We supply spraying contractors and larger farms whose fields are too wet, steep or small for a tractor sprayer.
We need a battery-powered, multirotor crop-spraying drone that two people can take to the field in a pickup.

1. Carry 30 litres (30 kg) of spray mix. Peak thrust must be at least 1.7 times full take-off weight.
2. Hover for 7.5 minutes at full weight on one battery pack.
3. Measure no more than 2.9 m either way with propellers turning. Fold without tools to 1.1 x 0.8 x 0.9 m high.
4. Weigh no more than 45 kg with its pack and an empty tank.
5. Spray at least 7 litres a minute, with droplet size adjustable in flight from coarse to fine.
6. Keep the spray gear at least 180 mm above the ground when it stands ready to fly.
7. Land with a full tank at up to 3 g.
8. An arm must not fold in flight, even after a knock.
9. Use our existing pack: 51.8 V, 28 Ah, 10.2 kg, body 220 x 124 x 250 mm high, a 40 mm wide upright groove in each side, contacts facing down. It is changed by hand.
10. Carry our forward radar (four M4 screws, 74 x 44 mm) and camera (two M3, 24 mm apart). Both must look level in the hover.
11. Have a filling mouth at least 120 mm wide, and drain without tools.
12. Withstand pesticide, fertiliser and dust, and a hose-down every day.
13. Let a workshop replace an arm, motor or blade with hand tools and no soldering. Any spare must fit any aircraft.
14. We expect 1,500 a year, as a mid-priced product.

We are a drone builder with hand assembly. We have no composite lay-up, and the only milling machine that takes a part longer than half a metre is a router.

# The design

**What 70 kg asks of the rotors**

I budget 40 kg with the pack, so full take-off mass is 70 kg, or 687 N. Three cases size the structure:

- Hover: 172 N a rotor.
- Peak thrust: 340 N a rotor, about twice the weight.
- Full landing at 3 g: 70 x 9.81 x 3 / 4 = 515 N a leg, shared evenly.

**Layout choices**

| Question | Chosen | Alternative | Why it loses |
|---|---|---|---|
| Rotors | Four, 1,092 mm | Six | Inside 2.9 m, six get propellers of about 0.93 m. Disc area rises only from 3.7 to 4.1 m², for half as many again of arms, motors and folds |
| Fold | Leaning pins; arms stack beside the tank | Upright pins; arms side by side | The folded blades then lie side by side too and need about 0.1 m more a side: 0.71 m becomes about 0.9 m |
| Pack | Behind the tank | Under the tank | The tank's floor is about 310 mm up; a 250 mm pack leaves about 60 mm |
| Droplets | Spinning discs | Pressure nozzles | Their droplet size follows tip and pressure, so it can't be set apart from flow |

Four rotors have no spare: a lost motor loses the aircraft. I chose four for price and folded size, but the risk stays open: the buyer must say whether to take it or pay for six. It could hit someone, so the manual must keep everyone off the field in flight, and the flight controller must still be set to bring it down on the other three rotors. With a full tank that may only slow its fall, as two of them would bear nearly all 687 N and lift 672 N at most.

The tank sits near the middle between the fold pins. Emptying it moves the balance by about 30 kg x 55 mm, or 16 N m, which the rotors trim with about 5 N each.

**Arms that pass each other**

The fold pins lean 15.5° to the rails, and the rails stand 8.5° nose up. The front arms therefore fold back and upward, and the rear arms forward and downward. The price is that the rotors lean 7° forward on the ground, so the aircraft pitches back 7° to hover. The radar bracket leans 15.5° to cancel both angles.

The arm is 633 mm from pin to rotor, which leaves 87 mm between propeller tip and pin. At peak thrust, 340 N x 511 mm at the socket's mouth is 174 N m. On the 50 x 46 mm carbon tube (3,480 mm³) that is 50 MPa, and a nominal 60 MPa in the section that the cross bolt's holes leave just inside. The holes' edges see a multiple of that, so a drilled tube must be load-tested.

Lift runs parallel to the pin, so it can't fold the arm. Motor torque can: 15.9 N m at the hook's 39 mm is about 410 N. The hook pulls in line with its lever's pivot, so this load doesn't lever it open. A ball-lock pin then goes through lever and lugs, and only when the hook is home. Two set screws take up the latch's play.

Each fork puts 340 N x 448 mm = 152 N m into its rail. Two 8 mm dowels 54 mm apart take that as 2.8 kN each. Across the rail, 340 N x 506 mm = 172 N m pries at the fork, and the four M6 bolts take it in tension through to the cross beams. The round dowel seats are held to 0.07 mm in position, with 0.08 mm of play in the rail. Two round seats in the rail could bind in the worst pairing, as 0.07 + 0.07 mm exceeds 0.08 mm, so one of each pair is a slot, 1 mm longer toward the other. Any fork then fits any rail, and the slot still bears its 2.8 kN, which presses across it.

**Rotor and power**

Two blades should lift 175 N at 2,380 rpm for 8 N m. The direct-drive motor is rated at 8.5 N m, so hover margin is only 6%, and trimming the balance can take half of that. The motor's heat in a full-weight hover must be measured. At 3,300 rpm lift and torque grow by (3,300/2,380)² to 336 N and 15.4 N m, against a 15.9 N m peak. Two 6002 bearings carry the rotor, and the shaft's head takes the lift.

Hover draws about 9.9 kW, or 191 A. The pack socket is rated at 400 A, and 600 A for ten seconds. Two 14 x 3 mm copper bars share the current out. Each side carries half of the motors' 185 A, so density is 185 / 2 / 42 = 2.2 A/mm² in the full section. Each motor has its own 80 A controller on its arm.

**Spray, hoses and leads**

Two pumps of 4 l/min feed two 78 mm discs under the rear motors. Flinging 4 l/min at 4,700 rpm takes 0.067 kg/s x 492 rad/s x (0.039 m)² = 0.05 N m, the disc motor's rating. At 15,000 rpm the same torque handles only about 1.2 l/min, so the finest droplets come at low flow. For 7 l/min there, each disc motor must give 0.05 x 3.5/4 x 15,000/4,700 = 0.14 N m, and more for the disc's air drag, with heavier leads, plugs and fuses. That is at least 220 W instead of 80 W, so the motor's heat in its closed housing must be tested.

Hoses and leads run through 24 mm grommets in the forks and on inside the arm tubes. They pass the pin on the side the arm folds to, so folding slackens them. Each controller has a screwed plug, and each nozzle has plugs and a hose barb.

**Pieces at 1,500 a year**

| Pieces | Material | Process and what it asks |
|---|---|---|
| Side rails | 6061-T6 box, 60 x 25 x 3 mm | Sawn and drilled; dowel seats bored and slotted on the router |
| Cross beams | 6063-T6 | Extruded with screw ports, tapped at the ends |
| Forks, arm sockets, levers, motor mounts, bases, bells, leg sockets | A380 | Die-cast with draft; only seats, mating faces and holes are machined |
| Arm tubes | Carbon fibre | Bought, cut and drilled; no lay-up |
| Legs, skids | 6061-T6 tube | Bent soft at 75 mm radius, then aged |
| Propeller hubs | 7075-T6 | Milled; the blade sleeves bear hard on small seats |
| Blades, nozzle bodies, straps, guides | PA6-GF30 | Injection moulded |
| Tank | HDPE | Rotomoulded, 3 mm wall; 2 mm float at its brackets for shrinkage |
| Canopy, rear cover | ASA | Injection moulded; steel sleeves take screw preload |
| Decks, brackets | 5052-H32 | Laser-cut and folded |

Bearings, stators, controllers, pumps, valves, converters and sensors are bought.

**Standing and landing**

The front leg's bend lies 125 mm ahead of its foot: 515 N x 125 mm = 64 N m, or about 84 MPa in 25 x 2 mm tube. If two legs land first this doubles to about 170 MPa, below the 240 MPa yield; a 1.2 mm wall would pass it, at about 250 MPa. The skids are 20 mm tube, to fit inside the legs. Cross braces hold the splayed legs together.

**Assembly and service**

Rails, beams and forks are bolted first, then the landing gear. Arms are built and motors balanced on the bench, then pinned on. Electronics, tank, covers and blades follow.

A motor leaves with four screws from below and its phase plug. An arm leaves by its pin once its plugs and hose are off. Blades are matched, so they are replaced only in pairs.

**Check against the brief**

| Need | Verdict |
|---|---|
| 1. 30 l, thrust 1.7 | Tank about 35 l brimful by estimate; thrust 1.96 from the blades' calculated 336 N; both to be tested |
| 2. 7.5 min | Uses 1,240 of 1,450 Wh; to be tested |
| 3. Size | Met: 2.45 x 2.58 m open; about 0.95 x 0.71 x 0.78 m folded |
| 4. 45 kg | Expected, to be weighed: 40 kg budgeted, though cables and hoses may take it to about 41 kg |
| 5. 7 l/min, adjustable | Coarse droplets: pumps rated for 8 l/min, to be tested through hoses and valves. Finest droplets: missed, about 2.4 l/min. Droplet size to be tested |
| 6. 180 mm | Met: 207 mm at the disc's low edge |
| 7. 3 g landing | To be tested: 84 MPa with the load on four legs and 170 MPa if two land first, against a yield of 240 MPa |
| 8. No folding | Pinned lever; to be tested |
| 9. Pack | Not shown yet: 34 mm guides suit the 40 mm grooves, but the grooves' depth and closed top, the overhanging nose with its contacts and pin holes, the handle and the switch are assumed; check them on the buyer's pack drawing |
| 10. Sensors level | Met: 15.5° bracket, drilled 74 x 44 mm for the radar and 24 mm for the camera |
| 11. Fill, drain | Met: 135 mm at the strainer's rim; sump bowl unscrews by hand |
| 12. Wash-down | To be tested: boards are potted, but the covers are open and don't seal. Also to be tested: the vented motors against dust, and plastics, seals and paint against pesticide and fertiliser |
| 13. Spares | Met: arm, motor and blades come off with hand tools and plugs, and the slotted seats let any fork fit any rail |
| 14. Volume, price | Processes suit 1,500; price open until costed |

Other weak spots:

- The motor mount's pinch lugs may come close to yield at their corners at 2.3 N m, so the torque needs proving.
- The stow clips hold a folded arm with only about 50 N, so rough roads need a trial.
- There is no stop button: the radio disarms the motors, and the pack's switch cuts everything. Turning blades bar the way to it, so the flight controller must also be set to stop them when it loses the radio on the ground.

**Next steps**

1. Work out stronger disc motors, with their leads, plugs, fuses and cooling; the model still has the 80 W ones.
2. Put the rotor and pack questions to the buyer, and cost the aircraft. Set and prove both flight-controller functions, and run the tests and trials named above.
3. Release only then.

design.py (build123d, millimetres) builds the pieces and their assembly, and ends with product, the parts list, where each made piece names the folder of its shop programs. Its other words: bodies: what moves as one, the first standing still; joins: how the copies of a body hold; joints: a tree, each at 0 in the pose drawn; flexible: thin and springy; stops: copies that meet at the end of a range; springs: their two ends; cables: drawn only; order: each copy with the way it comes from, and how far; show: about six seconds of the product at work; set: formed after fitting; carries: the load of its use; yearly: how many are made in a year; spec: the ratings, loads, sizes and flows of such a product; drives: what moves each axis; tools: tool points with their payload; balances: it walks, flies, swims or balances; tolerances: datums, sizes and fits that matter, by piece. Part 1 of 5:

FILE: design.py
"""The nose points to -Y."""

from functools import cache
from math import asin, atan2, cos, degrees, radians, sin, tan

from build123d import *


# ---- Skeleton. Frame coordinates: Y along the rails, Z = 0 at their middle.
FRAME_HEIGHT, FRAME_PITCH = 534, 8.5  # the rails slope nose up
RAIL_X, RAIL_W, RAIL_H, RAIL_WALL = 172, 25, 60, 3  # RAIL_X: the outer face
RAIL_Y = (-335, 364)
HINGE_Y = (-291, 320)
HINGE_OUT, HINGE_SKEW = 58, 15.5  # the skew lets the folded arms stack
ARM_OPEN, ARM_FOLD, ARM_LENGTH = 45, 130, 633
TUBE_D, TUBE_WALL = 50, 2
DRAFT = 1.5
CLEAR = {3: 3.4, 4: 4.5, 5: 5.5, 6: 6.6}  # clearance holes
PITCH = {3: 0.5, 4: 0.7, 5: 0.8, 6: 1}
RAIL_IN, RAIL_MID, RAIL_TOP = RAIL_X - RAIL_W, RAIL_X - RAIL_W / 2, RAIL_H / 2

# ---- Cross beams and what is screwed to the frame
BEAM_W, BEAM_WALL, PORT_BOSS = 72, 2, 10
FORK_BOLTS = [(y, z) for y in (-27, 27) for z in (-14, 14)]
FORK_DOWELS, DOWEL_D = [(y, 0) for y in (-27, 27)], 8  # 152 N m of lift about the bolts puts 2.8 kN on each
SLEEVE_D, CABLE_HOLE, WINDOW_D, RIVET_NUT_D = 9, 24, 28, 7
DECK_SCREWS = [(x, y) for x in (-128, 128) for y in (-18, 8)]
BEAM_WINDOWS, BRACKET_NUTS = (-95, 95), [(x, -8) for x in (-30, 30)]
GUIDE_Y, GUIDE_BOLTS = 226, (-18, 18)
TANK_MOUNT_Y = (-120, 115)
WHIP_Y = -150

# ---- Fold joint. Arm coordinates: X along the arm, Z along the pin, the latch on -Y.
FORK_BASE, FORK_HALF_W, FORK_HALF_H, FORK_GAP = 7, 38, 27, 20
FORK_WEB = (32.6, 17)  # two webs tie the ears together beside the bolts: their distance from the middle and their height
FORK_FLANK, FORK_KNEE_R = -52, 10  # the flank on the latch's side, in arm coordinates, and where it turns into the base
LATCH_WEB_T, LATCH_WEB_END, LATCH_HAUNCH = 4.5, 16, 10  # on that side the web follows the flank up to the hook, and runs out into the ears without a notch
PIN_D, BUSH_D, BUSH_FLANGE, EAR_PLAY = 12, 14, 1, 0.3
TIGHT = 0.03  # the seats of bushes and dowels are reamed so much under size
SOCKET_HALF_H, SOCKET_HALF_W, SOCKET_STOP, SOCKET_SEAT, SOCKET_END = 35, 34, 56, 62, 122
SOCKET_D, SOCKET_BOLT_X, SOCKET_BOSS, SOCKET_WALL_X = 58, 110, 31, 37
LEVER_PIVOT, LEVER_PIN_D, LEVER_SPINE, LEVER_TRAVEL = (98, -39), 5, 7, 7
CATCH, CATCH_D = (22, LEVER_PIVOT[1]), 8  # in line with the pivot, so that no load can lever the hook open
HOOK_W, HOOK_T, HOOK_TIP = 26, 6.8, 4.5
HOOK_NOSE, HOOK_LAND, HOOK_RAMP = 10, 1.5, 45  # as the arm swings open, the catch pin lifts the hook by this ramp
SAFETY_AT, SAFETY_D, SAFETY_PULL = (113, LEVER_PIVOT[1]), 5, 30  # a ball-lock pin goes through lugs and lever only when the hook is home
STOP_SCREWS, STOP_TIP, STOP_POINT = [(-26.5, z) for z in (-24, 24)], SOCKET_STOP - 0.8, 4.8  # they take the play out of the latch
LEVER_BACK, LEVER_TAIL, LEVER_HALF_H, LUG_HALF_H = -47.5, 200, 22, 10
SPRING_X, SPRING_SEAT, SPRING_D, SPRING_WIRE = 76, -30, 10, 1.4
CLIP_AT, CLIP_W, CLIP_BOLTS = 240, 24, (-48, -82)
CLIP_WALL, CLIP_THROAT = 8, 44  # the jaws close to the throat

# ---- Motor pod. Pod coordinates: X outward along the tube, Z up the motor's axis.
MOUNT_D, MOUNT_X, TUBE_END, MOUNT_TOP, LUG_BOTTOM, LUG_HALF_W, SLIT = 56, (-78, 45), 22, 34, -45, 11, 8
PINCH_X, PINCH_Z = (-32, -10, 12), -31.5  # close under the tube, tightened in turn to 2.3 N m
PINCH_PAD, PINCH_PAD_W = 2, 8  # a pad raises each head clear of the tube's wall, for the driver
LENS_EAR_Z = -36
BAND_X, BAND_D, MOUNT_RIVET_X, RIVET_HOLE = (-22, 10), 59, -8, 4.1  # two rivets in jig-drilled holes set the motor upright
MOTOR_SCREWS = [(x, y) for x in (-30, 30) for y in (-33.5, 33.5)]  # from below and beside the tube, so that a motor comes off whole
MOUNT_EAR_W, MOUNT_EAR_T, BASE_BOSS_D = 11, 5, 10.4
LAMP_BORE, LAMP_SCREW_X, MOTOR_TAP, STALK_TAP = 44, 39, 7, 7.5
MOTOR_D, BASE_D, BASE_T, POST_D = 112, 104, 4, 40
BEARING_D, SHAFT_D, BEARING_W, BEARING_Z = 32, 15, 9, (36, 62)  # 6002
PRELOAD_GAP, PILOT_H = 1.5, 3  # for a wave washer under the upper bearing; the bell's spigot centres the hub
STATOR_D, STATOR_Z, SLOTS, POLES = 103, (45, 63), 36, 40
RING_Z, RING_WALL, BELL_EDGE, BELL_TOP, BELL_FLAT_D, BELL_BORE, VENTS = (42, 68), 1.5, 76, 84, 58, 12, 24
BALANCE_RIB = (43, 45.5, 72)  # inner and outer radius, and foot: putty behind it and in the magnet ring's mouth brings bell and hub to 5 g mm a plane
SHAFT_HEX, SHAFT_HEX_DEPTH = 6, 6  # a key in its head holds the shaft while its screw is turned
HUB_SCREWS = [(x, y) for x in (-20, 20) for y in (-10, 10)]
HUB_W, HUB_H, HUB_FLANGE, HUB_BORE, BAR_T = 28, 11, 5, 20, 4
PIVOT_R, ROOT_D, ROOT_T, WASHER_T = 40, 36, 12, 1  # a blade pulls 3.8 kN at full speed: 18 MPa across its eye, 50 at the bush and in the neck
PIVOT_SLEEVE_D, ROOT_BUSH_D, HUB_SEAT, BAR_SEAT = 12, 16, 2.5, 2  # the sleeve is let into hub and bar, so the screw carries no shear
WAVE_GAP, WAVE_T = 1.5, 0.3  # a wave washer presses the nylon washers on the root with 120 N, for 0.45 N m of friction
PROP_D, BLADE_TOE = 1092, 2.5  # the folded blades toe in
BLADE_SKIN, FLUTE_W, FLUTE_PITCH = 4.2, 2.2, 6.5  # flutes along the load core out the thick root from below
FLUTES, EYE_FLUTE = [(-1, 8.5, 130), (0, 11, 135), (1, 8.5, 135), (2.8, 30, 125)], 130  # place in pitches, start and end; one more runs round the eye
TRIM_LAND, TRIM_H = (380, 440, -14, -2), 0.5  # 220 g mm under the blade, sanded down until a pair's moments lie within 15 g mm, 2 N at full speed
BLADE_ROWS = [  # span, leading edge, trailing edge, height, pitch, thickness, camber in per cent; two blades lift 175 N at 2,380 rpm and 8 N m
    (0, 15, -15, 0, 0, 11.4, 0), (24, 19.5, -23, 0, 2, 11.4, 0.3), (52, 25, -31, 0, 12, 10.6, 2), (88, 28, -40, -0.5, 17, 8.4, 4.5), (150, 28, -39, -3, 15, 5.9, 6),
    (230, 25, -35, -6.5, 12, 5, 6), (320, 22, -30, -11, 9.2, 3.8, 6), (410, 17, -26, -16.5, 7.5, 2.8, 6), (470, 12, -22, -21, 6.5, 2.2, 6), (PROP_D / 2 - PIVOT_R, -1, -18, -24, 6, 1.8, 5)]
ESC_X, ESC_HALF_W, ESC_TOP, ESC_SCREWS, ESC_SCREW_Z = (-200, -104), 29, 51, (-172, -118), 21
PHASE_PLUG_END, PHASE_Y, PHASE_Z = -80, (-7, 0, 7), 35.5
PHASE_PIN_D, PHASE_PIN_L, PHASE_PIN_Y = 6, 10, (-9, 0, 9)
ESC_PAD, PHASE_FLAP_T, PHASE_SCREWS = 49, 2, [(-111, y) for y in (-10, 10)]  # the plug's flap is screwed on the controller
ARM_PLUG_D, ARM_PLUG_Z, ARM_PLUG_THREAD = 19, (9, 25, 35), (18, 1)  # in the controller's underside; it passes the tube's hole and the socket's bolt
STRAP_X, STRAP_TOP, STRAP_WALL, STRAP_RIVET_X = (-182, -108), 28, 2.5, -145
LEAD_HOLE_X, HOSE_HOLE_X, TUBE_HOLE = -150, -93, 25
HOLDER_X, HOLDER_W, HOLDER_TOP, HOLDER_FOOT = -295, 18, 86, 88
HOLDER_WALL, HOLDER_THROAT, HOLDER_DIP = 5, 46, 10  # it pulls off sideways and a little downward with about 10 N
HOLDER_LIPS = ((-53, 14), (62, 7))  # a lip beside each blade: its place and height
BEARING_TOP, HUB_TOP = BEARING_Z[1] + BEARING_W, BELL_TOP + HUB_H
BLADE_Z, BAR_Z = HUB_TOP + WASHER_T + ROOT_T / 2, HUB_TOP + 2 * WASHER_T + ROOT_T + WAVE_GAP

# ---- Centrifugal nozzle, in pod coordinates
NOZZLE_X = 11
STALK_PROFILE = [(26, LUG_BOTTOM), (24, -98), (16, -130), (14.5, -190)]
STALK_SCREWS = [(x, y) for x in (-29, 29) for y in (-7.5, 7.5)]
STALK_BOSS_Z, STALK_BOSS_D, SIDE_SCREWS = -72, 26, (-256, -299)
NOZZLE_WALL, NOZZLE_RING_D, NOZZLE_RING_BORE = 2.4, 32, 22
HOUSING_PROFILE = [(16, -198), (25.5, -218), (28, -312)]
ATOMISER_D, ATOMISER_Z, ATOMISER_SCREWS, BASE_SCREWS = 36, (-306, -230), (-7, 7), (-12, 12)
VALVE_X, VALVE_SCREWS, FEED_R = 30, (-228, -264), 13
NOZZLE_PLUG_D, NOZZLE_PLUG_X, NOZZLE_PLUG_Z = 8, -13, (-55, -85)  # in the stalk's mouth
BUNG_D, BUNG_H, BUNG_Z = 47, 15, -77  # foam keeps that plug from rattling, and mist out of the stalk
NOZZLE_LEAD_Y, NOZZLE_LEAD_HOLE = 5, 9  # the motor's lead goes up through housing and stalk with its plug on
DISC_D, DISC_Z, DISC_SHAFT_D, DISC_FLAT = 78, -333, 6, 2.5

# ---- Landing gear. Each side lies in one splayed plane: (along the rail, down from it).
SPLAY, RAKE, LEG_X, LEG_Y = 11.2, 6, 157, (-262, 320)
LEG_D, LEG_WALL, SKID_D, SKID_WALL, BRACE_D = 25, 2, 20, 1.5, 20  # two legs alone bear a 3 g landing at 170 MPa
LEG_BEND_R, SKID_BEND_R = 75, 75
REAR_KNEE, REAR_RAKE = 144, 45
FOOT_Y, FOOT_BOLT, SKID_LAP = (-174, 424), 30, 42
ARCH_Y, ARCH_H, ARCH_ANGLE = (-78, 296), 112, 48
BRACE_AT = (264, 84)
LEG_SOCKET_DEPTH, LEG_SCREWS, LEG_FLANGE, LEG_START, LEG_BOLT_AT = 46, (-32, 32), 6, 9, 33
CLAMP_WALL, CLAMP_HALF_L, CLAMP_REACH, CLAMP_GAP, CLAMP_WEB = 3, 34, 62, 0.3, 3.7
CLAMP_SCREWS, BRACE_SCREW = [(18, -21), (26, 21)], 50
FOOT_D, FOOT_L = 38, 44

# ---- Canopy, in frame coordinates: corners of the left half
COVER_WALL, COVER_EDGE_R = 2.5, 5
RIDGE, BROW, TEMPLE = (87, -282, 128), (104, -412, 70), (109, -446, 47)
NOSE_TOP, NOSE_MID, NOSE_LOW = (74, -485, 25), (72, -481, 9), (82, -441, -48)
CHEEK_TOP, CHEEK_LOW, CHEEK_BOTTOM = (169, -403, 24), (169, -361, -76), (138, -354, -96)
SIDE_FRONT, SIDE_REAR = (177, -353, 27), (181, -156, 75)
CANOPY_BACK = -272
POST, POST_TOP, POST_TOP_D, POST_TAPER = (151, -268), 133, 26, 5
LAMP_AT, LAMP_LEAN, LAMP_PITCH, LAMP_D = (141, -358, -17), 22, 44, 18
LAMP_SHOULDER_D, LAMP_THREAD, LAMP_NECK_L, LAMP_NUT = 17.6, (14, 1), 10, (21, 7)  # its plug, 11 over the corners, passes canopy, sink and nut
LAMP_SINK = (-56, 12, -33, 33)  # 9,000 mm2 of black aluminium behind each cheek shed two lamps' 4.2 W at 35 K in still air
CANOPY_SCREWS = [(-196, 52), (-176, 52)]

# ---- Rear cover
COVER_X, COVER_Y, COVER_TOP, COVER_SKIRT = 181, (200, 470), 82, 42
COVER_SCREWS = [(256, 52), (278, 52)]
LIMITER_D, LIMITER_BORE, LIMITER_KNURL = 6.5, 4.3, 0.06  # in both covers a steel sleeve under each screw's head takes the preload off the plastic

# ---- Tank and cap
TANK_WALL, TANK_EDGE_R, TANK_Y, TANK_TOP, TANK_BOTTOM = 3, 16, (-262, 150), 190, -222
TANK_SLOPE = ((0, TANK_BOTTOM), (TANK_Y[1], -140))
TANK_HALF_W, GRIP_Y, GRIP_FLOOR = 135, 15, 52  # between the rails; a grip is sunk in each side
TANK_FLANK = ((TANK_HALF_W + 1, RAIL_TOP), (131, -170))  # it leans in below them
TANK_BRACKET_W, TANK_FOOT_L, TANK_LEG_L, TANK_BOLT_AT = 26, 21, 26, 14  # the ledge carries the tank, and four brackets under the rails only keep it there
TANK_FLOAT, HEAVY_WASHER = 2, {5: (15, 5.3, 2), 6: (17, 6.4, 3)}  # each screw has this play all round; 1% on the tank is 1.4 a side and 1.2 an end
NECK_AT, NECK_LEAN, NECK_D, NECK_BORE = (-54, 26, 206), 6, 180, 146
CAP_D, NECK_RING_H, CAP_LUGS = 208, 18, 6
CAP_THREAD, CAP_PITCH, THREAD_DEPTH, THREAD_FLANK, THREAD_PLAY = 164, 6, 2.5, 15, 0.5  # trapezoidal, with play on the radius and on each flank
OUTLET_Y, OUTLET_THREAD, OUTLET_HOLE, OUTLET_SEAL = -32, 40, 33, (30, 3)  # beside the floor's lowest edge, on the ground and in the hover
VENT_STEM, VENT_HOLES = 4, [(6.5, 0), (0, 6.5), (-6.5, 0), (0, -6.5)]  # 28 mm2 let 8 litres of air a minute in
PUMP_PLATE, PLATE_BOLTS, BOSS_H = (244, 110), [(x, y) for x in (-55, 55) for y in (-44, 44)], 10  # the side bosses pass the rails with 3 mm a side
METER_PORTS, BARB_D, PUMP_BARB_D = (10, 22), 6, 9  # hose of 12 x 9 from the tank to the meter, and of 8 x 6 from there on
PUMP_X, PUMP_SCREWS, METER_X, METER_SCREWS = 94, [(x, y) for x in (-18, 18) for y in (-32, 32)], -22, [(0, -30), (0, 30)]
PUMP_INLET, PUMP_OUTLET = (30, -40), (30, 40)  # both pumps face the same way, so that both inlets look at the sump

# ---- Battery and electronics
BATTERY, BATTERY_Y, BATTERY_TOP, LID_HALF_W = (220, 124, 250), 218, 88, 114
HANDLE_RISE, HANDLE_WELL = 22, 14  # 36 mm for a gloved hand
CONTACTS, DATA_PINS, CONTACT_PLAY = [s * x for x in (6, 14, 22, 30) for s in (1, -1)], (-6, -2, 2, 6), 0.4  # the inner four blades are plus; sprung jaws in the pack take up the play
GUIDE_PINS, GUIDE_PIN_D, GUIDE_PIN_H, GUIDE_PIN_PLAY = (-39, 39), 7, 16, 0.05  # they enter 4 mm ahead of the blades, draw the socket into line and take its side loads
GUIDE_X, GUIDE_TOP, GUIDE_BOTTOM, GUIDE_WALL = 99, 62, -110, 2.5
GROOVE_W, GUIDE_PLAY, GUIDE_LEAD = 40, 2.8, (4, 12)  # the pack's groove; the guide's lead-in, in and down
PAD_T, PAD_H, PAD_Z = 4, 22, (37, -90)  # foam fills the play: squeezed 30%, or 17 to 43% with 1 mm of error across the bay; 1 g moves the pack 1 mm at most
SHEET_T, SHEET_R, STANDOFF_H = 2, 2, 6
DECK_TOP, DECK_TIP = RAIL_TOP + SHEET_T, -462
SIGNAL_BOARD, SIGNAL_Y, SIGNAL_HOLES = (160, 62), -303, [(x, y) for x in (-74, 0, 74) for y in (-25, 25)]
POWER_BOARD, POWER_Y, POWER_HOLES, POWER_T = (204, 48), 399, [(0, -18), (0, 18), (-88, 19), (88, 19)], 2
TRAY_WALL, TRAY_H, RESIN_TOP, PEG_D = 2.2, 15, 14.5, 3  # each board is potted in a tray, and only its sealed sockets stand out
BUS_W, BUS_T, BUS_GAP = 14, 3, 3  # 42 mm2 of copper to each side, for half the current: 2.2 A a mm2 in the hover
TRAY_FLOOR = 2
BOARD_Z = TRAY_FLOOR + BUS_T
SIGNAL_EARS, SIGNAL_EAR_T = [(x, y) for x in (-91, 91) for y in (-25, 35)], 2.5
POWER_TRAY = [(47.5, 289.5), (47.5, 339.5), (138, 339.5), (138, 386), (104, 386), (104, 424.5)]  # the left half of its floor
FLOAT_AT = [(s * x, y) for x, y in ((63, 310), (119, 401)) for s in (-1, 1)]  # tray and socket follow the pack by 1.5 mm each way, on foam rings of 50 N a mm in all
FLOAT_HOLE, FLOAT_SLEEVE_D, FLOAT_FLANGE, FLOAT_EAR_T, FLOAT_LIFT = 15, 8, (22, 1.5), 4, 0.2
PLUG_Y, PLUG_TOP = 310, 70
LATCH_AT, LATCH_HALF_W, LATCH_TRAVEL = (23.5, 17), 7, 10  # the pack's latch, on the socket
PLUG_NUTS = [(x, y - HINGE_Y[1]) for x, y in FLOAT_AT[:2]]
CONTROLLER_AT, RADIO_AT, CONVERTER_AT, DECK_WINDOW = (-22, -372), (50, -372), (30, 444), (0, -425)
FLIGHT_CASE, RADIO_CASE, CONVERTER_CASE, PORT_H = (72, 50, 19), (56, 48, 17), (56, 30, 19), 8
FLIGHT_PORTS, RADIO_PORT, AERIAL_PORTS = {"flight": (6, 12), "spray": (-13, 12)}, (2, 12), [(x, -8) for x in (6, -6, 18, -18)]  # on the lids
MINUS_Y = 347.5
PLUS_Y = MINUS_Y + BUS_W + BUS_GAP
BUS_OUTLETS = {"far minus": (62, MINUS_Y), "minus": (128, MINUS_Y), "far plus": (85, PLUS_Y), "plus": (105, PLUS_Y)}  # on the left; the far ones feed the front arm
BUS_SOCKET_D, BUS_SOCKET_H, BUS_PIN_D, BUS_PLUG_Z, BUS_PLUG_L = 12, 19, 6, 21, 17
POST_Y, PLUS_POST, MINUS_POST, SOCKET_POST_D, SOLDER_GAP = 318, 10, 26.5, 7, 0.2  # the socket's four posts are soldered straight into the bars
POWER_TAPS, TAP_W = {"plus": (78, -19), "minus": (-96, -19)}, 8  # on the power board, which lies on a tongue of each bar
POWER_PLUGS = {"controller": (78, 12), "converter": (60, -6), "pump": (37, -6), "atomiser": (14, -6), "valve": (64, 9), "trunk": (14, 9), "meter": (33, 9), "pack": (33, 9)}  # on its left half
SIGNAL_PLUGS = {"controller": (60, 21), "upper lamp": (44, 22), "lower lamp": (30, 22), "trunk": (58, 3), "flight": (-16, -21), "spray": (-35, -21), "radio": (52, -21), "radar": (-56, -21), "camera": (22, -21)}
PLUG_SIDES = {"meter": (-1,), "pack": (1,), **dict.fromkeys(("flight", "spray", "radio", "radar", "camera"), (1,))}  # the others come in pairs
PLUG_WAYS = {"controller": 4, "converter": 8, "pump": 8, "atomiser": 8, "valve": 2, "trunk": 6, "meter": 6, "pack": 3, "upper lamp": 2, "lower lamp": 2, "flight": 8, "spray": 8, "radio": 6, "radar": 6, "camera": 3}
LANES = {"hose": (-4.5, -4.5), "plus": (-6.5, 3), "minus": (-2.3, 7.3), "signal": (-1, 1.5), "nozzle": (1.5, -8.7), "valve": (3, 9),
         "far plus": (7.5, 3), "far minus": (7.5, -3), "trunk": (2.2, -2.6), "aerial": (6.5, 6), "meter": (-9, -2.5)}  # where the leads lie side by side in the 24 mm holes
RADAR_Z, CAMERA_Z, BRACKET_T, BRACKET_R, BRACKET_Y, SHELF_L = -49, -106, 3, 4, -342, 54  # the bracket leans by the hinges' skew, so that both look level in the hover
RADAR_SCREWS, CAMERA_SCREWS = [(x, z) for x in (-37, 37) for z in (-22, 22)], (-12, 12)

SUB, BOTH = Mode.SUBTRACT, (1, -1)


# ---------------------------------------------------------------- modelling aids
def slope(angle):
    return tan(radians(angle))


def turned(point, angle):
    x, y = point
    return (x * cos(radians(angle)) - y * sin(radians(angle)), x * sin(radians(angle)) + y * cos(radians(angle)))


def rod(start, end, d, end_d=None):
    """A cylinder, or a cone, between two points."""
    way = Vector(end) - Vector(start)
    base = Plane(start, z_dir=way)
    return Solid.make_cone(d / 2, end_d / 2, way.length, base) if end_d else Solid.make_cylinder(d / 2, way.length, base)


def post(x, y, z0, z1, d, draft=0):
    """An upright cylinder that narrows from z0 to z1 by the draft."""
    return rod((x, y, z0), (x, y, z1), d, d - 2 * abs(z1 - z0) * slope(draft) if draft else None)


def block(x0, x1, y0, y1, z0, z1):
    return Solid.make_box(abs(x1 - x0), abs(y1 - y0), abs(z1 - z0), Plane((min(x0, x1), min(y0, y1), min(z0, z1))))


def rectangle(x0, x1, y0, y1, r=0):
    return [(x0, y0, r), (x1, y0, r), (x1, y1, r), (x0, y1, r)]


def symmetric(half):
    """An outline from its +X half."""
    return [*half, *((-x, *rest) for x, *rest in reversed(half))]


def outline(corners):
    """A face from corners (x, y) or (x, y, radius)."""
    if sum(a[0] * b[1] - a[1] * b[0] for a, b in zip(corners, [*corners[1:], corners[0]])) < 0:
        corners = corners[::-1]
    face = Face(Wire.make_polygon([c[:2] for c in corners]))
    for x, y, r in (c for c in corners if len(c) > 2 and c[2]):
        face = face.fillet_2d(r, [face.vertices().sort_by_distance((x, y, 0))[0]])
    return face


def prism(corners, z0, z1, draft=0, on=Plane.XY):
    """An outline drawn at z0 and extruded to z1, narrowing by the draft."""
    face, way = outline(corners), Vector(0, 0, abs(z1 - z0))
    solid = Solid.extrude_taper(face, way, draft) if draft else Solid.extrude(face, way)
    return on.location * Pos(0, 0, z0) * (solid if z1 > z0 else solid.mirror(Plane.XY))


def parted(corners, half, draft=DRAFT, on=Plane.XY):
    """An outline extruded both ways from a parting plane, with draft."""
    return prism(corners, 0, half, draft, on).fuse(prism(corners, 0, -half, draft, on))


def spun(profile):
    """A profile (radius, z) revolved about Z."""
    return Solid.revolve(Plane.XZ.location * outline(profile), 360, Axis.Z)


def seat(at, out):
    """The place of a screw whose head bears at a point and looks along out."""
    return Plane(at, z_dir=out).location


def drilled(place, d, depth, tap=0):
    """A blind hole under a seat, with its drill point; a tapped length stands at the major diameter."""
    core = d - PITCH[d] if tap else d
    steps = [(d / 2, 0.5), (d / 2, -tap), (core / 2, -tap)] if tap else [(d / 2, 0.5)]
    return place * spun([(0, 0.5), *steps, (core / 2, -depth), (0, -depth - 0.3 * core)])


def facet(a, b, c, inside):
    """The plane through three corners, looking away from a point inside."""
    normal = (Vector(b) - Vector(a)).cross(Vector(c) - Vector(a))
    return Plane(a, z_dir=normal if normal.dot(Vector(a) - Vector(inside)) > 0 else -normal)


def across(a, b, inside):
    """The facet through two corners that runs straight across the aircraft."""
    return facet(a, b, Vector(a) + Vector(10, 0, 0), inside)


def both_sides(planes):
    return [Plane((s * p.origin.X, p.origin.Y, p.origin.Z), z_dir=(s * p.z_dir.X, p.z_dir.Y, p.z_dir.Z)) for p in planes for s in BOTH]


def faceted(planes, radius, inset=0):
    """The convex body inside the planes, its edges rounded; inset gives the body that far inside it."""
    with BuildPart() as body:
        Box(2000, 2000, 2000)
        for plane in planes:
            split(bisect_by=plane.offset(-radius), keep=Keep.BOTTOM)
        offset(amount=radius - inset, kind=Kind.ARC)
    return body.part.solid()


def mirrored(at, side):
    return (side * at[0], *at[1:])


def with_mirror(solid):
    return [solid, solid.mirror(Plane.YZ)]


# ---------------------------------------------------------------- places
FRAME = Pos(0, 0, FRAME_HEIGHT) * Rot(-FRAME_PITCH, 0, 0)
CORNERS = [(side, end) for end in (0, 1) for side in BOTH]  # front left, front right, rear left, rear right
HINGES = [Pos(side * (RAIL_X + HINGE_OUT), HINGE_Y[end], 0) * Rot(HINGE_SKEW, 0, 0) * Rot(180 * end, 90 - 90 * side, 0) for side, end in CORNERS]
FORKS = [FRAME * hinge for hinge in HINGES]
ROOTS = [fork * Rot(0, 0, -ARM_OPEN) for fork in FORKS]
UPRIGHT = [Rot(180 * ((side < 0) != end), 0, 0) for side, end in CORNERS]
ARMS = [root * upright for root, upright in zip(ROOTS, UPRIGHT)]
PODS = [arm * Pos(ARM_LENGTH, 0, 0) for arm in ARMS]
NOZZLES = [pod * Pos(NOZZLE_X, 0, 0) for pod in PODS[2:]]
CLOCKWISE = (True, False, False, True)
BLADES = [[pod * Pos(0, s * PIVOT_R, BLADE_Z) * Rot(0, 0, 180 + s * BLADE_TOE) for s in BOTH] for pod in PODS]
CLIP_OUT = HINGE_OUT + CLIP_AT * slope(90 + ARM_OPEN - ARM_FOLD)
CLIPS = [Pos(side * (RAIL_X + HINGE_OUT), HINGE_Y[end], 0) * Rot(HINGE_SKEW + 180 * end, 0, 0) * Pos(-side * HINGE_OUT, CLIP_AT, 0) * Rot(0, 0, 90 - 90 * side) for side, end in CORNERS]
PORTS = [turned(bolt, HINGE_SKEW) for bolt in FORK_BOLTS]
DOWEL_SEATS = [turned(dowel, HINGE_SKEW) for dowel in FORK_DOWELS]
RAIL_BOLTS = [*(tuple((clip * Pos(0, 0, z)).position)[1:] for clip in CLIPS[::2] for z in CLIP_BOLTS), *((GUIDE_Y, z) for z in GUIDE_BOLTS)]
LEG_NUTS = [y + step for y in LEG_Y for step in LEG_SCREWS]
RAIL_NUTS = [*LEG_NUTS, WHIP_Y, *TANK_MOUNT_Y]
NECK = Pos(NECK_AT) * Rot(FRAME_PITCH, -NECK_LEAN, 0)
TANK_SLOPE_ANGLE = degrees(atan2(TANK_SLOPE[1][1] - TANK_SLOPE[0][1], TANK_SLOPE[1][0] - TANK_SLOPE[0][0]))
PUMP_FACE = Pos(0, *((a + b) / 2 for a, b in zip(*TANK_SLOPE))) * Rot(180 + TANK_SLOPE_ANGLE, 0, 0)
CHEEKS = [Pos(side * LAMP_AT[0], *LAMP_AT[1:]) * Rot(90 + LAMP_LEAN, 0, 0) for side in BOTH]
BRACKET = FRAME * Pos(0, BRACKET_Y, -RAIL_TOP - BRACKET_T - BRACKET_R) * Rot(90 + HINGE_SKEW, 0, 0) * Pos(0, 0, BRACKET_T + BRACKET_R)  # its front face, Z along the line of sight


# ---------------------------------------------------------------- frame
DOWEL_SEAT, DOWEL_POSITION = DOWEL_D + 0.08, 0.07
SEAT_SLOT = 1  # one rail seat of each pair is so much longer toward the other, so that any fork fits; its width is H7 too


def make_side_rail():
    with BuildPart() as rail:
        with BuildSketch(Plane.XZ.offset(-RAIL_Y[1])):
            Rectangle(RAIL_W, RAIL_H)
            Rectangle(RAIL_W - 2 * RAIL_WALL, RAIL_H - 2 * RAIL_WALL, mode=SUB)
        extrude(amount=RAIL_Y[1] - RAIL_Y[0])
        with BuildSketch(Plane.YZ):
            with Locations([(y, 0) for y in HINGE_Y]):
                Circle(WINDOW_D / 2)
                with Locations(PORTS):
                    Circle(SLEEVE_D / 2)
                with Locations(DOWEL_SEATS[0]):
                    Circle(DOWEL_SEAT / 2)
                with Locations(DOWEL_SEATS[1]):
                    SlotCenterToCenter(SEAT_SLOT, DOWEL_SEAT, rotation=HINGE_SKEW)
            with Locations(RAIL_BOLTS):
                Circle(RIVET_NUT_D / 2)
        extrude(amount=RAIL_W, both=True, mode=SUB)
        add([post(0, y, -RAIL_H, -RAIL_TOP + RAIL_WALL + 1, RIVET_NUT_D) for y in RAIL_NUTS], mode=SUB)
    return rail.part


def beam_section():
    """The extruded section, with four screw ports tied to its walls."""
    with BuildSketch() as section:
        RectangleRounded(BEAM_W, RAIL_H, 1.5)
        Rectangle(BEAM_W - 2 * BEAM_WALL, RAIL_H - 2 * BEAM_WALL, mode=SUB)
        for y, z in PORTS:
            with Locations((y, z)):
                Circle(PORT_BOSS / 2)
                if abs(z) > 10:
                    with Locations((0, 6 * z / abs(z))):
                        Rectangle(3, 5)
                else:
                    with Locations((3.5 * y / abs(y), 0)):
                        Rectangle(4, 6)
                Circle((6 - PITCH[6]) / 2, mode=SUB)
    return section.sketch


BEAM_TAP = 18


def make_cross_beam():
    with BuildPart() as beam:
        extrude(Plane.YZ * beam_section(), RAIL_IN, both=True)
        add([rod((s * RAIL_IN, y, z), (s * (RAIL_IN - BEAM_TAP), y, z), 6) for y, z in PORTS for s in BOTH], mode=SUB)
        add([post(x, y, RAIL_TOP - 3, RAIL_H, RIVET_NUT_D) for x, y in (*DECK_SCREWS, *PLUG_NUTS)], mode=SUB)
        add([post(x, 0, -RAIL_H, RAIL_H, WINDOW_D) for x in BEAM_WINDOWS], mode=SUB)
        add([post(x, y, 3 - RAIL_TOP, -RAIL_H, RIVET_NUT_D) for x, y in BRACKET_NUTS], mode=SUB)
    return beam.part


# ---------------------------------------------------------------- fold joint
def latch_web():
    """From the base along the flank; its end is hollowed between two haunches."""
    back, y, inner = FORK_BASE - HINGE_OUT, -FORK_WEB[0], FORK_FLANK + LATCH_WEB_T
    knee = (y - 0.8 - inner / cos(radians(ARM_OPEN))) / -slope(ARM_OPEN)
    plan = prism([(back - 5, y), (knee, y - 0.8, FORK_KNEE_R + LATCH_WEB_T), turned((60, inner), -ARM_OPEN), (0, -120), (back - 5, -120)], -50, 50)
    end = [(LATCH_WEB_END, FORK_GAP - LATCH_HAUNCH + 1, 8), (LATCH_WEB_END + LATCH_HAUNCH + 2, FORK_GAP + 3), (-60, FORK_GAP + 3)]
    return plan & Rot(0, 0, -ARM_OPEN) * prism([*end, *((x, -z, *r) for x, z, *r in reversed(end))], -150, 150, on=Plane.XZ)


def fork_gap():
    """The room between the fork's ears, which opens outward."""
    back, reach = FORK_BASE - HINGE_OUT, 200
    room = prism([(back, -FORK_GAP, 0.9), (back + reach, -FORK_GAP - reach * slope(1)), (back + reach, FORK_GAP + reach * slope(1)), (back, FORK_GAP, 0.9)], -150, 150, on=Plane.XZ)
    y, top = FORK_WEB[0], back + FORK_WEB[1]
    return room - [prism([(back - 5, y), (top, y + 0.8, 1.5), (top, 200), (back - 5, 200)], -50, 50), latch_web()]


@cache
def fork_casting():
    stop = STOP_TIP + (STOP_SCREWS[1][1] - STOP_POINT / 2) * slope(DRAFT)  # the nose meets the stop screws
    nose = [(*turned(p, -ARM_OPEN), r) for *p, r in [(12, FORK_FLANK, 8), (32, FORK_FLANK, 8), (stop, -33, 2), (stop, -17, 2)]]
    with BuildPart() as fork:
        add(parted([(-HINGE_OUT - 5, -FORK_HALF_W), (FORK_BASE - HINGE_OUT + 14, -FORK_HALF_W, FORK_KNEE_R), *nose, (19, 12, 16), (FORK_BASE - HINGE_OUT + 14, FORK_HALF_W), (-HINGE_OUT - 5, FORK_HALF_W)], FORK_HALF_H))
        split(bisect_by=Plane.YZ.offset(-HINGE_OUT))
        add(fork_gap(), mode=SUB)
        add(rod((-HINGE_OUT, 0, 0), (FORK_BASE - HINGE_OUT, 0, 0), WINDOW_D + 0.4, WINDOW_D), mode=SUB)
    return fork.part


def make_hinge_fork():
    with BuildPart() as fork:
        add(fork_casting())
        add([rod((-HINGE_OUT, y, z), (FORK_BASE - HINGE_OUT, y, z), d) for holes, d in ((FORK_BOLTS, CLEAR[6]), (FORK_DOWELS, DOWEL_D - TIGHT)) for y, z in holes], mode=SUB)
        Hole((BUSH_D - TIGHT) / 2)
        with Locations(turned(CATCH, -ARM_OPEN)):
            Hole((CATCH_D - TIGHT) / 2)
    return fork.part


def socket_gap():
    """The room for the fork between the socket's ears, beside its side wall."""
    half = lambda x: FORK_HALF_H + BUSH_FLANGE + EAR_PLAY + (10 - x) * slope(0.6)
    room = prism([(SOCKET_STOP, -half(SOCKET_STOP)), (SOCKET_STOP, half(SOCKET_STOP)), (-150, half(-150)), (-150, -half(-150))], -150, 150, on=Plane.XZ)
    return room - prism([(SOCKET_WALL_X, 29.5), (SOCKET_SEAT, 28.5), (SOCKET_SEAT, 200), (SOCKET_WALL_X, 200)], -50, 50)


def lever_slot():
    """The slot for the lever between the socket's two lugs."""
    half = LEVER_SPINE / 2 + 0.3
    slot = prism([(-20, -half + 0.2), (-20, half - 0.2), (-150, half + 2), (-150, -half - 2)], LEVER_PIVOT[0] - 15, SOCKET_END, on=Plane.YZ)
    return slot - rod((SOCKET_SEAT, 0, 0), (SOCKET_END, 0, 0), SOCKET_D)


@cache
def socket_casting():
    x, y = LEVER_PIVOT
    pockets = [[(u, s * v, 1.5) for u, v in pocket] for pocket in ([(13, 2), (53, 2), (53, 24), (12, 7)], [(9, 11), (44, 27), (3, 21)], [(-12, 3), (-9, 9), (3, 12), (-1, 20), (-20, 16), (-21, 3)]) for s in BOTH]
    with BuildPart() as socket:
        add(parted([(-25, -21, 12), (SOCKET_STOP, -SOCKET_HALF_W), (SOCKET_SEAT + 1, -SOCKET_HALF_W, 2), (SOCKET_SEAT + 1, SOCKET_HALF_W, 2), (SOCKET_WALL_X, SOCKET_HALF_W), (-25, 21, 12)], SOCKET_HALF_H))
        add([prism(pocket, s * (SOCKET_HALF_H + 0.2), s * (SOCKET_HALF_H - 3), 4) for pocket in pockets for s in BOTH], mode=SUB)
        add(parted([(x - 13, -24), (x - 7, y - 7, 5), (SAFETY_AT[0] + 6, y - 7, 5), (SOCKET_END - 0.5, -24)], LUG_HALF_H))
        add(lever_slot(), mode=SUB)
        add(rod((SOCKET_SEAT, 0, 0), (SOCKET_END, 0, 0), SOCKET_D))
        add([post(SOCKET_BOLT_X, 0, s * 24, s * SOCKET_BOSS, 13, 3) for s in BOTH])
        add(rod((SPRING_X, -26, 0), (SPRING_X, SPRING_SEAT, 0), SPRING_D + 3, SPRING_D + 1))
        add(rod((SPRING_X, SPRING_SEAT, 0), (SPRING_X, SPRING_SEAT - 7, 0), 6.8, 5.5))
        add(socket_gap(), mode=SUB)
        add(rod((SOCKET_END, 0, 0), (SOCKET_SEAT, 0, 0), TUBE_D - 0.4, TUBE_D - 1.7), mode=SUB)
        add(rod((SOCKET_SEAT, 0, 0), (SOCKET_STOP, 0, 0), 41, 40), mode=SUB)
    return socket.part


SOCKET_BORE = TUBE_D + 0.1  # room for the epoxy
SAFETY_HOLE = SAFETY_D + 0.1


def make_arm_socket():
    with BuildPart() as socket:
        add(socket_casting())
        add(rod((SOCKET_SEAT, 0, 0), (SOCKET_END, 0, 0), SOCKET_BORE), mode=SUB)
        add(rod((SOCKET_END - 0.6, 0, 0), (SOCKET_END, 0, 0), SOCKET_BORE, SOCKET_BORE + 1.2), mode=SUB)
        Hole(PIN_D / 2)
        with Locations((SOCKET_BOLT_X, 0)):
            Hole(CLEAR[5] / 2)
        with Locations(LEVER_PIVOT):
            Hole((LEVER_PIN_D - TIGHT) / 2)
        with Locations(SAFETY_AT):
            Hole(SAFETY_HOLE / 2)
        add([rod((SOCKET_STOP, y, z), (SOCKET_SEAT + 2, y, z), 6) for y, z in STOP_SCREWS], mode=SUB)
    return socket.part


PIN_PROFILE = [(9, SOCKET_HALF_H + 2.5), (9, SOCKET_HALF_H), (PIN_D / 2 - 0.02, SOCKET_HALF_H), (PIN_D / 2 - 0.02, -SOCKET_HALF_H - 3.6), (PIN_D / 2 - 0.6, -SOCKET_HALF_H - 4.2)]
PIN_GROOVE = (10, -SOCKET_HALF_H - 1.6, -SOCKET_HALF_H - 0.35)  # DIN 6799 size 10


def make_hinge_pin():
    d, z0, z1 = PIN_GROOVE
    with BuildPart() as pin:
        add(spun([(0, PIN_PROFILE[0][1]), *PIN_PROFILE, (0, PIN_PROFILE[-1][1])]))
        add(spun(rectangle(d / 2, PIN_D, z0, z1)), mode=SUB)
    return pin.part


@cache
def lever_casting():
    (x, y), (cx, cy), back = LEVER_PIVOT, CATCH, LEVER_BACK
    hook_x, hook_y = cx - CATCH_D / 2, cy + CATCH_D / 2
    ridge, neck, tip = back - HOOK_T, hook_y + HOOK_T, cy - HOOK_TIP
    ramp = [(HOOK_NOSE, tip + (hook_x - HOOK_LAND - HOOK_NOSE) * slope(HOOK_RAMP), 2), (hook_x - HOOK_LAND, tip)]
    hook = [(hook_x, tip), (hook_x, hook_y), (34, hook_y, 3), (66, ridge, 10), (x, ridge, 20), (x + 17, back - 3), (x + 17, back), (68, back, 3), (36, neck, 10), (HOOK_NOSE, neck, 7), *ramp]
    ear = [(x - 11, back - 2), (x + 20, back - 2), (x + 22, back + 0.5), (SAFETY_AT[0] + 6, y + 6, 4), (x - 7, y + 6, 4), (x - 11, back + 0.5)]
    plate = [(62, back), (x + 20, back, 8), (x + 44, -33.5, 20), (LEVER_TAIL - 16, -27, 10), (LEVER_TAIL, -31), (LEVER_TAIL, -34.5), (LEVER_TAIL - 16, -30.6, 8), (x + 45, -37, 18), (x + 21, back - 3.6, 11), (62, back - 3.6)]
    face = [(60, -LEVER_HALF_H + 4), (x + 16, -LEVER_HALF_H), (x + 52, -12), (LEVER_TAIL + 2, -9), (LEVER_TAIL + 2, 9), (x + 52, 12), (x + 16, LEVER_HALF_H), (60, LEVER_HALF_H - 4)]
    with BuildPart() as lever:
        add(parted(plate, LEVER_HALF_H + 1, 1))
        add(prism(face, 0, 80, on=Plane.XZ), mode=Mode.INTERSECT)
        add([parted(hook, HOOK_W / 2, 1), parted(ear, LEVER_SPINE / 2)])
        add(rod((SPRING_X, back - 1, 0), (SPRING_X, back + 1, 0), SPRING_D + 2, SPRING_D + 1))
        add(rod((SPRING_X, back + 1, 0), (SPRING_X, SPRING_SEAT - 7 - (x - SPRING_X + 2.7) * sin(radians(LEVER_TRAVEL)), 0), 6.8, 5.5))  # the spigots meet when it is open
    return lever.part


def make_latch_lever():
    with BuildPart() as lever:
        add(lever_casting())
        with Locations(LEVER_PIVOT):
            Hole(LEVER_PIN_D / 2 + 0.05)
        with Locations(SAFETY_AT):
            Hole(SAFETY_HOLE / 2 + 0.05)
    return lever.part


SPRING_FITTED, SPRING_FREE, SPRING_COILS = SPRING_SEAT - LEVER_BACK - 1, 21.5, 6


def make_latch_spring():
    return sleeve(SPRING_D, SPRING_D - 2 * SPRING_WIRE, SPRING_FITTED)


CLIP_PLATE = 4.4


def jaw_mouth(r, throat, flare):
    """What is cut from a ring of bore radius r about the origin: a throat toward +X that flares out for the tube."""
    tip = (r**2 - (throat / 2) ** 2) ** 0.5
    half = [(0, throat / 2 - 1), (tip, throat / 2), (tip + 2, throat / 2), (tip + 2 + flare, throat / 2 + flare), (2 * r, throat / 2 + flare)]
    return [*half, *((x, -y) for x, y in reversed(half))]


@cache
def clip_moulding():
    """The jaws wrap two thirds of the tube, and flare both ways for its slant."""
    r, x = TUBE_D / 2 + 0.15, CLIP_OUT
    with BuildPart() as clip:
        add(parted(rectangle(-1, CLIP_PLATE, CLIP_BOLTS[1] - 9, -20), CLIP_W / 2, 0.6, Plane.XZ))
        add(parted([(1, -25.5), (x - 22, 16), (x - 25, 18.5), (1, -19.5)], CLIP_W / 2, 1, Plane.XZ))
        add(parted([(1, -39), (x - 17, -26), (x - 18, -22), (1, -35)], CLIP_W / 2, 1, Plane.XZ))
        add([rod((x, 0, 0), (x, s * CLIP_W / 2, 0), 2 * (r + CLIP_WALL), 2 * (r + CLIP_WALL) - 0.5) for s in BOTH])
        add([rod((x, 0, 0), (x, s * CLIP_W / 2, 0), 2 * r, 2 * r + CLIP_W * slope(6)) for s in BOTH], mode=SUB)
        add(Pos(x, 0, 0) * parted(jaw_mouth(r, CLIP_THROAT, 12), CLIP_W / 2 + 1, -1, Plane.XZ), mode=SUB)
        split(bisect_by=Plane.YZ)
    return clip.part


def make_stow_clip():
    with BuildPart() as clip:
        add(clip_moulding())
        add([rod((0, 0, z), (CLIP_PLATE, 0, z), CLEAR[5]) for z in CLIP_BOLTS], mode=SUB)
    return clip.part


# ---------------------------------------------------------------- motor pod
def mount_rivet_holes():
    return rod((MOUNT_RIVET_X, -BAND_D, 0), (MOUNT_RIVET_X, BAND_D, 0), RIVET_HOLE)


def make_arm_tube():
    with BuildPart() as tube:
        with BuildSketch(Plane.YZ.offset(SOCKET_SEAT)):
            Circle(TUBE_D / 2)
            Circle(TUBE_D / 2 - TUBE_WALL, mode=SUB)
        extrude(amount=ARM_LENGTH + TUBE_END - SOCKET_SEAT)
        with Locations((SOCKET_BOLT_X, 0)):
            Hole(CLEAR[5] / 2)
        add([post(ARM_LENGTH + LEAD_HOLE_X, 0, 0, TUBE_D, TUBE_HOLE), post(ARM_LENGTH + HOSE_HOLE_X, 0, 0, -TUBE_D, TUBE_HOLE), post(ARM_LENGTH + STRAP_RIVET_X, 0, 0, -TUBE_D, RIVET_HOLE)], mode=SUB)
        add(Pos(ARM_LENGTH, 0, 0) * mount_rivet_holes(), mode=SUB)
    return tube.part


def mount_cores():
    """The cast bores for the tube and for the lamp."""
    return [rod((MOUNT_X[0], 0, 0), (TUBE_END, 0, 0), TUBE_D - 0.5, TUBE_D - 2.6), rod((MOUNT_X[1], 0, 0), (TUBE_END, 0, 0), LAMP_BORE + 0.4, LAMP_BORE - 0.6)]


EAR_FOOT, EAR_UNDER = MOUNT_D / 2 + 0.3, MOUNT_TOP - MOUNT_EAR_T


def mount_ear(x, y):
    """An ear under the motor, on a buttress that rises from the tube's side."""
    side, half = y / abs(y), MOUNT_EAR_W / 2
    plan = rectangle(x - half - 0.8, x + half + 0.8, side * 22, y + side * (half + 0.8))
    plan[2:] = [(u, v, half) for u, v, _ in plan[2:]]
    return prism(plan, 0, MOUNT_TOP, DRAFT) - under_ear(x, y)


def under_ear(x, y):
    side, reach = y / abs(y), MOUNT_EAR_W / 2 + 1
    return prism([(side * EAR_FOOT, 0), (side * (EAR_FOOT + EAR_UNDER * slope(DRAFT)), EAR_UNDER), (side * 70, EAR_UNDER), (side * 70, 0)], x - reach, x + reach, on=Plane.YZ)


@cache
def mount_casting():
    x0, x1 = MOUNT_X
    with BuildPart() as mount:
        add(prism(rectangle(-37, 37, -26.5, 26.5, 7), 5, MOUNT_TOP, DRAFT))
        add([mount_ear(x, y) for x, y in MOTOR_SCREWS])
        add(prism(rectangle(-32.6, 32.6, -22.5, 22.5, 4), MOUNT_TOP, 12, 2), mode=SUB)
        add(prism(rectangle(-46, x1 + 5, -LUG_HALF_W - 0.4, LUG_HALF_W + 0.4, 3), -22, LUG_BOTTOM, 1))
        add([prism(rectangle(x - PINCH_PAD_W / 2, x + PINCH_PAD_W / 2, -LUG_HALF_W - 0.4 - PINCH_PAD, -SLIT / 2), -22, PINCH_Z - PINCH_PAD_W / 2, 1) for x in PINCH_X])
        add(prism(rectangle(-60, x1 - 7, -SLIT / 2, SLIT / 2, 2), LUG_BOTTOM, -20, 1.5), mode=SUB)
        add(rod((x0, 0, 0), (x1, 0, 0), MOUNT_D))
        add(Rot(0, 90, 0) * spun([(0, BAND_X[0] - 2), (MOUNT_D / 2 - 0.5, BAND_X[0] - 2), (BAND_D / 2, BAND_X[0]), (BAND_D / 2, BAND_X[1]), (MOUNT_D / 2 - 0.5, BAND_X[1] + 2), (0, BAND_X[1] + 2)]))
        split(bisect_by=Plane.YZ.offset(x1), keep=Keep.BOTTOM)
        add(prism(rectangle(x0 - 10, TUBE_END - 2, -SLIT / 2 + 0.5, SLIT / 2 - 0.5, 2), -32, -20, 1.5), mode=SUB)
        add(mount_cores(), mode=SUB)
    return mount.part

PINCH_SEATS = [seat((x, -LUG_HALF_W - 0.4 - PINCH_PAD + (-22 - PINCH_Z - 3.5) * slope(1), PINCH_Z), (0, -1, 0)) for x in PINCH_X]
LAMP_SEATS = [seat((LAMP_SCREW_X, s * MOUNT_D / 2, 0), (0, s, 0)) for s in BOTH]


def make_motor_mount():
    x0, x1 = MOUNT_X
    with BuildPart() as mount:
        add(mount_casting())
        add([rod((x0, 0, 0), (TUBE_END, 0, 0), TUBE_D), rod((x0 + 0.6, 0, 0), (x0, 0, 0), TUBE_D, TUBE_D + 1.2)], mode=SUB)
        add([rod((x, 0, PINCH_Z), (x, s * 20, PINCH_Z), d) for x in PINCH_X for s, d in ((-1, CLEAR[4]), (1, 4))], mode=SUB)
        add([post(x, y, EAR_UNDER, MOUNT_TOP, CLEAR[4]) for x, y in MOTOR_SCREWS], mode=SUB)
        add([drilled(seat((NOZZLE_X + x, y, LUG_BOTTOM), (0, 0, -1)), 3, STALK_TAP + 2, STALK_TAP) for x, y in STALK_SCREWS], mode=SUB)
        add([rod((LAMP_SCREW_X, -MOUNT_D, 0), (LAMP_SCREW_X, MOUNT_D, 0), 3), rod((x1, 0, LENS_EAR_Z), (x1 - 9, 0, LENS_EAR_Z), 3), mount_rivet_holes()], mode=SUB)
    return mount.part


BASE_TOP, SHOULDER_D = MOUNT_TOP + BASE_T, 29
BEARING_SEAT, FLOATING_SEAT, JOURNAL_D = BEARING_D - 0.02, BEARING_D + 0.02, SHAFT_D + 0.01  # N7 below, G7 above, and k5
PHASE_NOTCH = rectangle(-BASE_D / 2 - 4, -38, -11.5, 11.5, 2.5)


def base_windows(grow=0):
    return [post(*turned((41, 0), angle), MOUNT_TOP, BASE_TOP, 12 + grow, 3) for angle in (0, 65, 90, 115, 245, 270, 295)]


def base_body(stock=0):
    """The motor's base; stock stands on the faces that are turned, and gives them draft. The lower seat's lead-in is cast."""
    r, lower, upper, top = POST_D / 2, BEARING_SEAT / 2, FLOATING_SEAT / 2, BEARING_TOP
    low, high, lean = BEARING_Z[0] + BEARING_W, BEARING_Z[1] - PRELOAD_GAP, 1.8 * stock
    with BuildPart() as base:
        add(spun([(lower + 0.7, MOUNT_TOP), (BASE_D / 2, MOUNT_TOP), (BASE_D / 2 - 0.3, RING_Z[0] - 1), (BASE_D / 2 - 2.3, RING_Z[0] - 1), (BASE_D / 2 - 2.5, BASE_TOP), (r + 3.3, BASE_TOP),
                  (r + 3, STATOR_Z[0] + stock), (r + lean + stock, STATOR_Z[0] + stock), (r + stock, top - 0.6), (r + stock - 0.6, top), (upper - stock, top), (upper - lean, high + stock), (SHOULDER_D / 2 - stock, high + stock),
                  (SHOULDER_D / 2 - lean - stock / 2, low - stock), (lower - lean, low - stock), (lower - stock, MOUNT_TOP + 2 * (0.7 + stock))]))
        add([post(x, y, BASE_TOP, MOUNT_TOP + MOTOR_TAP, BASE_BOSS_D, 3) for x, y in MOTOR_SCREWS])
        add(block(BASE_D / 2 - 1, BASE_D / 2 + 0.2, -4, 4, MOUNT_TOP, MOUNT_TOP + 2.5))  # the gate's pad
        add([prism(PHASE_NOTCH, RING_Z[0], MOUNT_TOP, 3), *base_windows()], mode=SUB)
    return base.part


def make_motor_base():
    with BuildPart() as base:
        add(base_body())
        with Locations(MOTOR_SCREWS):
            Hole(4 / 2)
    return base.part


PILOT_TOP, PILOT_D = BELL_TOP + PILOT_H, HUB_BORE - 0.02
SHAFT_TOP, SHAFT_STEP, SHAFT_TAP = PILOT_TOP - 0.5, BEARING_TOP - 0.5, 14  # both stand back: the screw clamps bell, inner rings and spacer against the head
SHAFT_PROFILE = [(10, BEARING_Z[0] - 3), (10, BEARING_Z[0]), (JOURNAL_D / 2, BEARING_Z[0]), (JOURNAL_D / 2, SHAFT_STEP - 0.6), (SHAFT_D / 2 - 0.6, SHAFT_STEP),
                 (BELL_BORE / 2 - 0.01, SHAFT_STEP), (BELL_BORE / 2 - 0.01, SHAFT_TOP - 0.6), (BELL_BORE / 2 - 0.6, SHAFT_TOP)]
SHAFT_HEAD, HEX_FLATS, HEX_PILOT, HEX_PILOT_DEPTH = SHAFT_PROFILE[0][1], SHAFT_HEX + 0.08, SHAFT_HEX + 0.1, SHAFT_HEX_DEPTH + 3


def make_motor_shaft():  # its head carries the lift
    with BuildPart() as shaft:
        add(spun([(0, SHAFT_PROFILE[0][1]), *SHAFT_PROFILE, (0, SHAFT_TOP)]))
        add([drilled(Pos(0, 0, SHAFT_TOP), 6, SHAFT_TAP + 3, SHAFT_TAP), drilled(seat((0, 0, SHAFT_HEAD), (0, 0, -1)), HEX_PILOT, HEX_PILOT_DEPTH)], mode=SUB)
        with BuildSketch(Plane.XY.offset(SHAFT_HEAD)):
            RegularPolygon(HEX_FLATS / 2, 6, major_radius=False)
        extrude(amount=SHAFT_HEX_DEPTH, mode=SUB)
    return shaft.part


BELL_SPIGOT_D, BELL_SPIGOT_H = MOTOR_D - 2 * RING_WALL - 0.06, 2.5


def bell_notches():
    notch = prism(rectangle(MOTOR_D / 2 - 6, MOTOR_D / 2 + 4, -4.6, 4.6), RING_Z[1] - 4, BELL_EDGE - 3, 3)
    return [Rot(0, 0, 360 * (k + 0.5) / VENTS) * notch for k in range(VENTS)]


CROWN = ((BELL_FLAT_D / 2, BELL_TOP - 3), (MOTOR_D / 2 - 4, BELL_EDGE - 2))  # the underside of the bell's cone


def under_crown(r):
    (r0, z0), (r1, z1) = CROWN
    return (r, z0 + (r - r0) * (z1 - z0) / (r1 - r0))


RIB_PROFILE = [under_crown(BALANCE_RIB[0]), (BALANCE_RIB[0] + 0.4, BALANCE_RIB[2]), (BALANCE_RIB[1] - 0.4, BALANCE_RIB[2]), under_crown(BALANCE_RIB[1])]


def make_balance_putty():
    section = Plane.XZ.location * outline([under_crown(BALANCE_RIB[0] - 4), *RIB_PROFILE[:2], (BALANCE_RIB[0] - 2, BALANCE_RIB[2] + 1)])
    with BuildPart() as putty:
        revolve(section, Axis.Z, 16)
    return putty.part


def bell_body(stock=0):
    """The bell; the notches in its skirt become vents above the magnet ring."""
    r, flat, z, spigot = MOTOR_D / 2, BELL_FLAT_D / 2, RING_Z[1], BELL_SPIGOT_D / 2 + stock
    bore, pilot, run = BELL_BORE / 2 - 2 * stock, PILOT_D / 2 + stock, (r - 0.25 - flat) / (BELL_TOP - BELL_EDGE)
    with BuildPart() as bell:
        add(spun([(bore, BEARING_TOP - stock), (9.6, BEARING_TOP - stock), (10, BELL_TOP - 6.5), (flat - 2, BELL_TOP - 6.5), CROWN[0], *RIB_PROFILE, CROWN[1], (r - 3.6, z - BELL_SPIGOT_H),
                  (spigot - stock / 4, z - BELL_SPIGOT_H), (spigot, z - stock), (r, z - stock), (r - 0.25, BELL_EDGE, 1.5), (flat - run * stock, BELL_TOP + stock),
                  (pilot + stock / 2, BELL_TOP + stock), (pilot, PILOT_TOP - 0.5 + stock), (pilot - 0.5, PILOT_TOP + stock), (bore - stock, PILOT_TOP + stock)]))
        add(bell_notches(), mode=SUB)
    return bell.part


def make_motor_bell():
    with BuildPart() as bell:
        add(bell_body())
        with Locations(HUB_SCREWS):
            Hole(4 / 2)
    return bell.part


HUB_FILLET, HUB_TAP, SLEEVE_SEAT = 6, 6, PIVOT_SLEEVE_D + 0.02
PIVOT_SLEEVE_L = HUB_SEAT + BAR_Z - HUB_TOP + BAR_SEAT


def make_propeller_hub():
    with BuildPart() as hub:
        with BuildSketch(Plane.XY.offset(BELL_TOP)) as plan:
            SlotCenterToCenter(2 * PIVOT_R, HUB_W, rotation=90)
            Circle(BELL_FLAT_D / 2)
            fillet(plan.vertices().filter_by(lambda v: abs(v.Y) < PIVOT_R - 1 and abs(v.Y) > 1), HUB_FILLET)
        extrude(amount=HUB_FLANGE)
        with BuildSketch(Plane.XY.offset(BELL_TOP)):
            SlotCenterToCenter(2 * PIVOT_R, HUB_W, rotation=90)
        extrude(amount=HUB_H)
        Hole(HUB_BORE / 2)
        with Locations(HUB_SCREWS):
            Hole(CLEAR[4] / 2)
        with Locations([(0, s * PIVOT_R, HUB_TOP) for s in BOTH]):
            CounterBoreHole(HUB_TAP / 2, SLEEVE_SEAT / 2, HUB_SEAT)
    return hub.part


HUB_BAR = dict(t=BAR_T, corners=[(-13, -PIVOT_R - 13, 12), (13, -PIVOT_R - 13, 12), (13, PIVOT_R + 13, 12), (-13, PIVOT_R + 13, 12)], holes=[(0, s * PIVOT_R, CLEAR[6]) for s in BOTH])


def make_hub_bar():
    with BuildPart() as bar:
        add(sheet_part(HUB_BAR))
        add([post(0, s * PIVOT_R, 0, BAR_SEAT, SLEEVE_SEAT) for s in BOTH], mode=SUB)
    return bar.part


BLADE_LAND, BLADE_STATIONS = 0.8, 24


def blade_stations():
    """The rows at even steps along the span, on smooth curves."""
    curves = [Edge.make_spline([Vector(row[0], row[k]) for row in BLADE_ROWS], parameters=[row[0] for row in BLADE_ROWS]) for k in range(1, 7)]
    spans = [BLADE_ROWS[-1][0] * k / (BLADE_STATIONS - 1) for k in range(BLADE_STATIONS)]
    return [(span, *(curve.geom_adaptor().Value(span).Y() for curve in curves)) for span in spans]


def blade_line(station, side):
    """Points of the upper (1), lower (-1) or middle (0) line of a section, from the leading edge back."""
    span, lead, trail, height, pitch, thick, arch = station
    points = []
    for u in (0, 0.04, 0.12, 0.3, 0.55, 0.8, 1):
        y, swell = lead + (trail - lead) * u, 2.6 * u**0.5 * (1 - u)
        camber = arch / 100 * (lead - trail) * 4 * u * (1 - u)
        points.append(Vector(span, y, height + y * slope(pitch) + camber + side * (BLADE_LAND + (thick - BLADE_LAND) * swell) / 2))
    return points
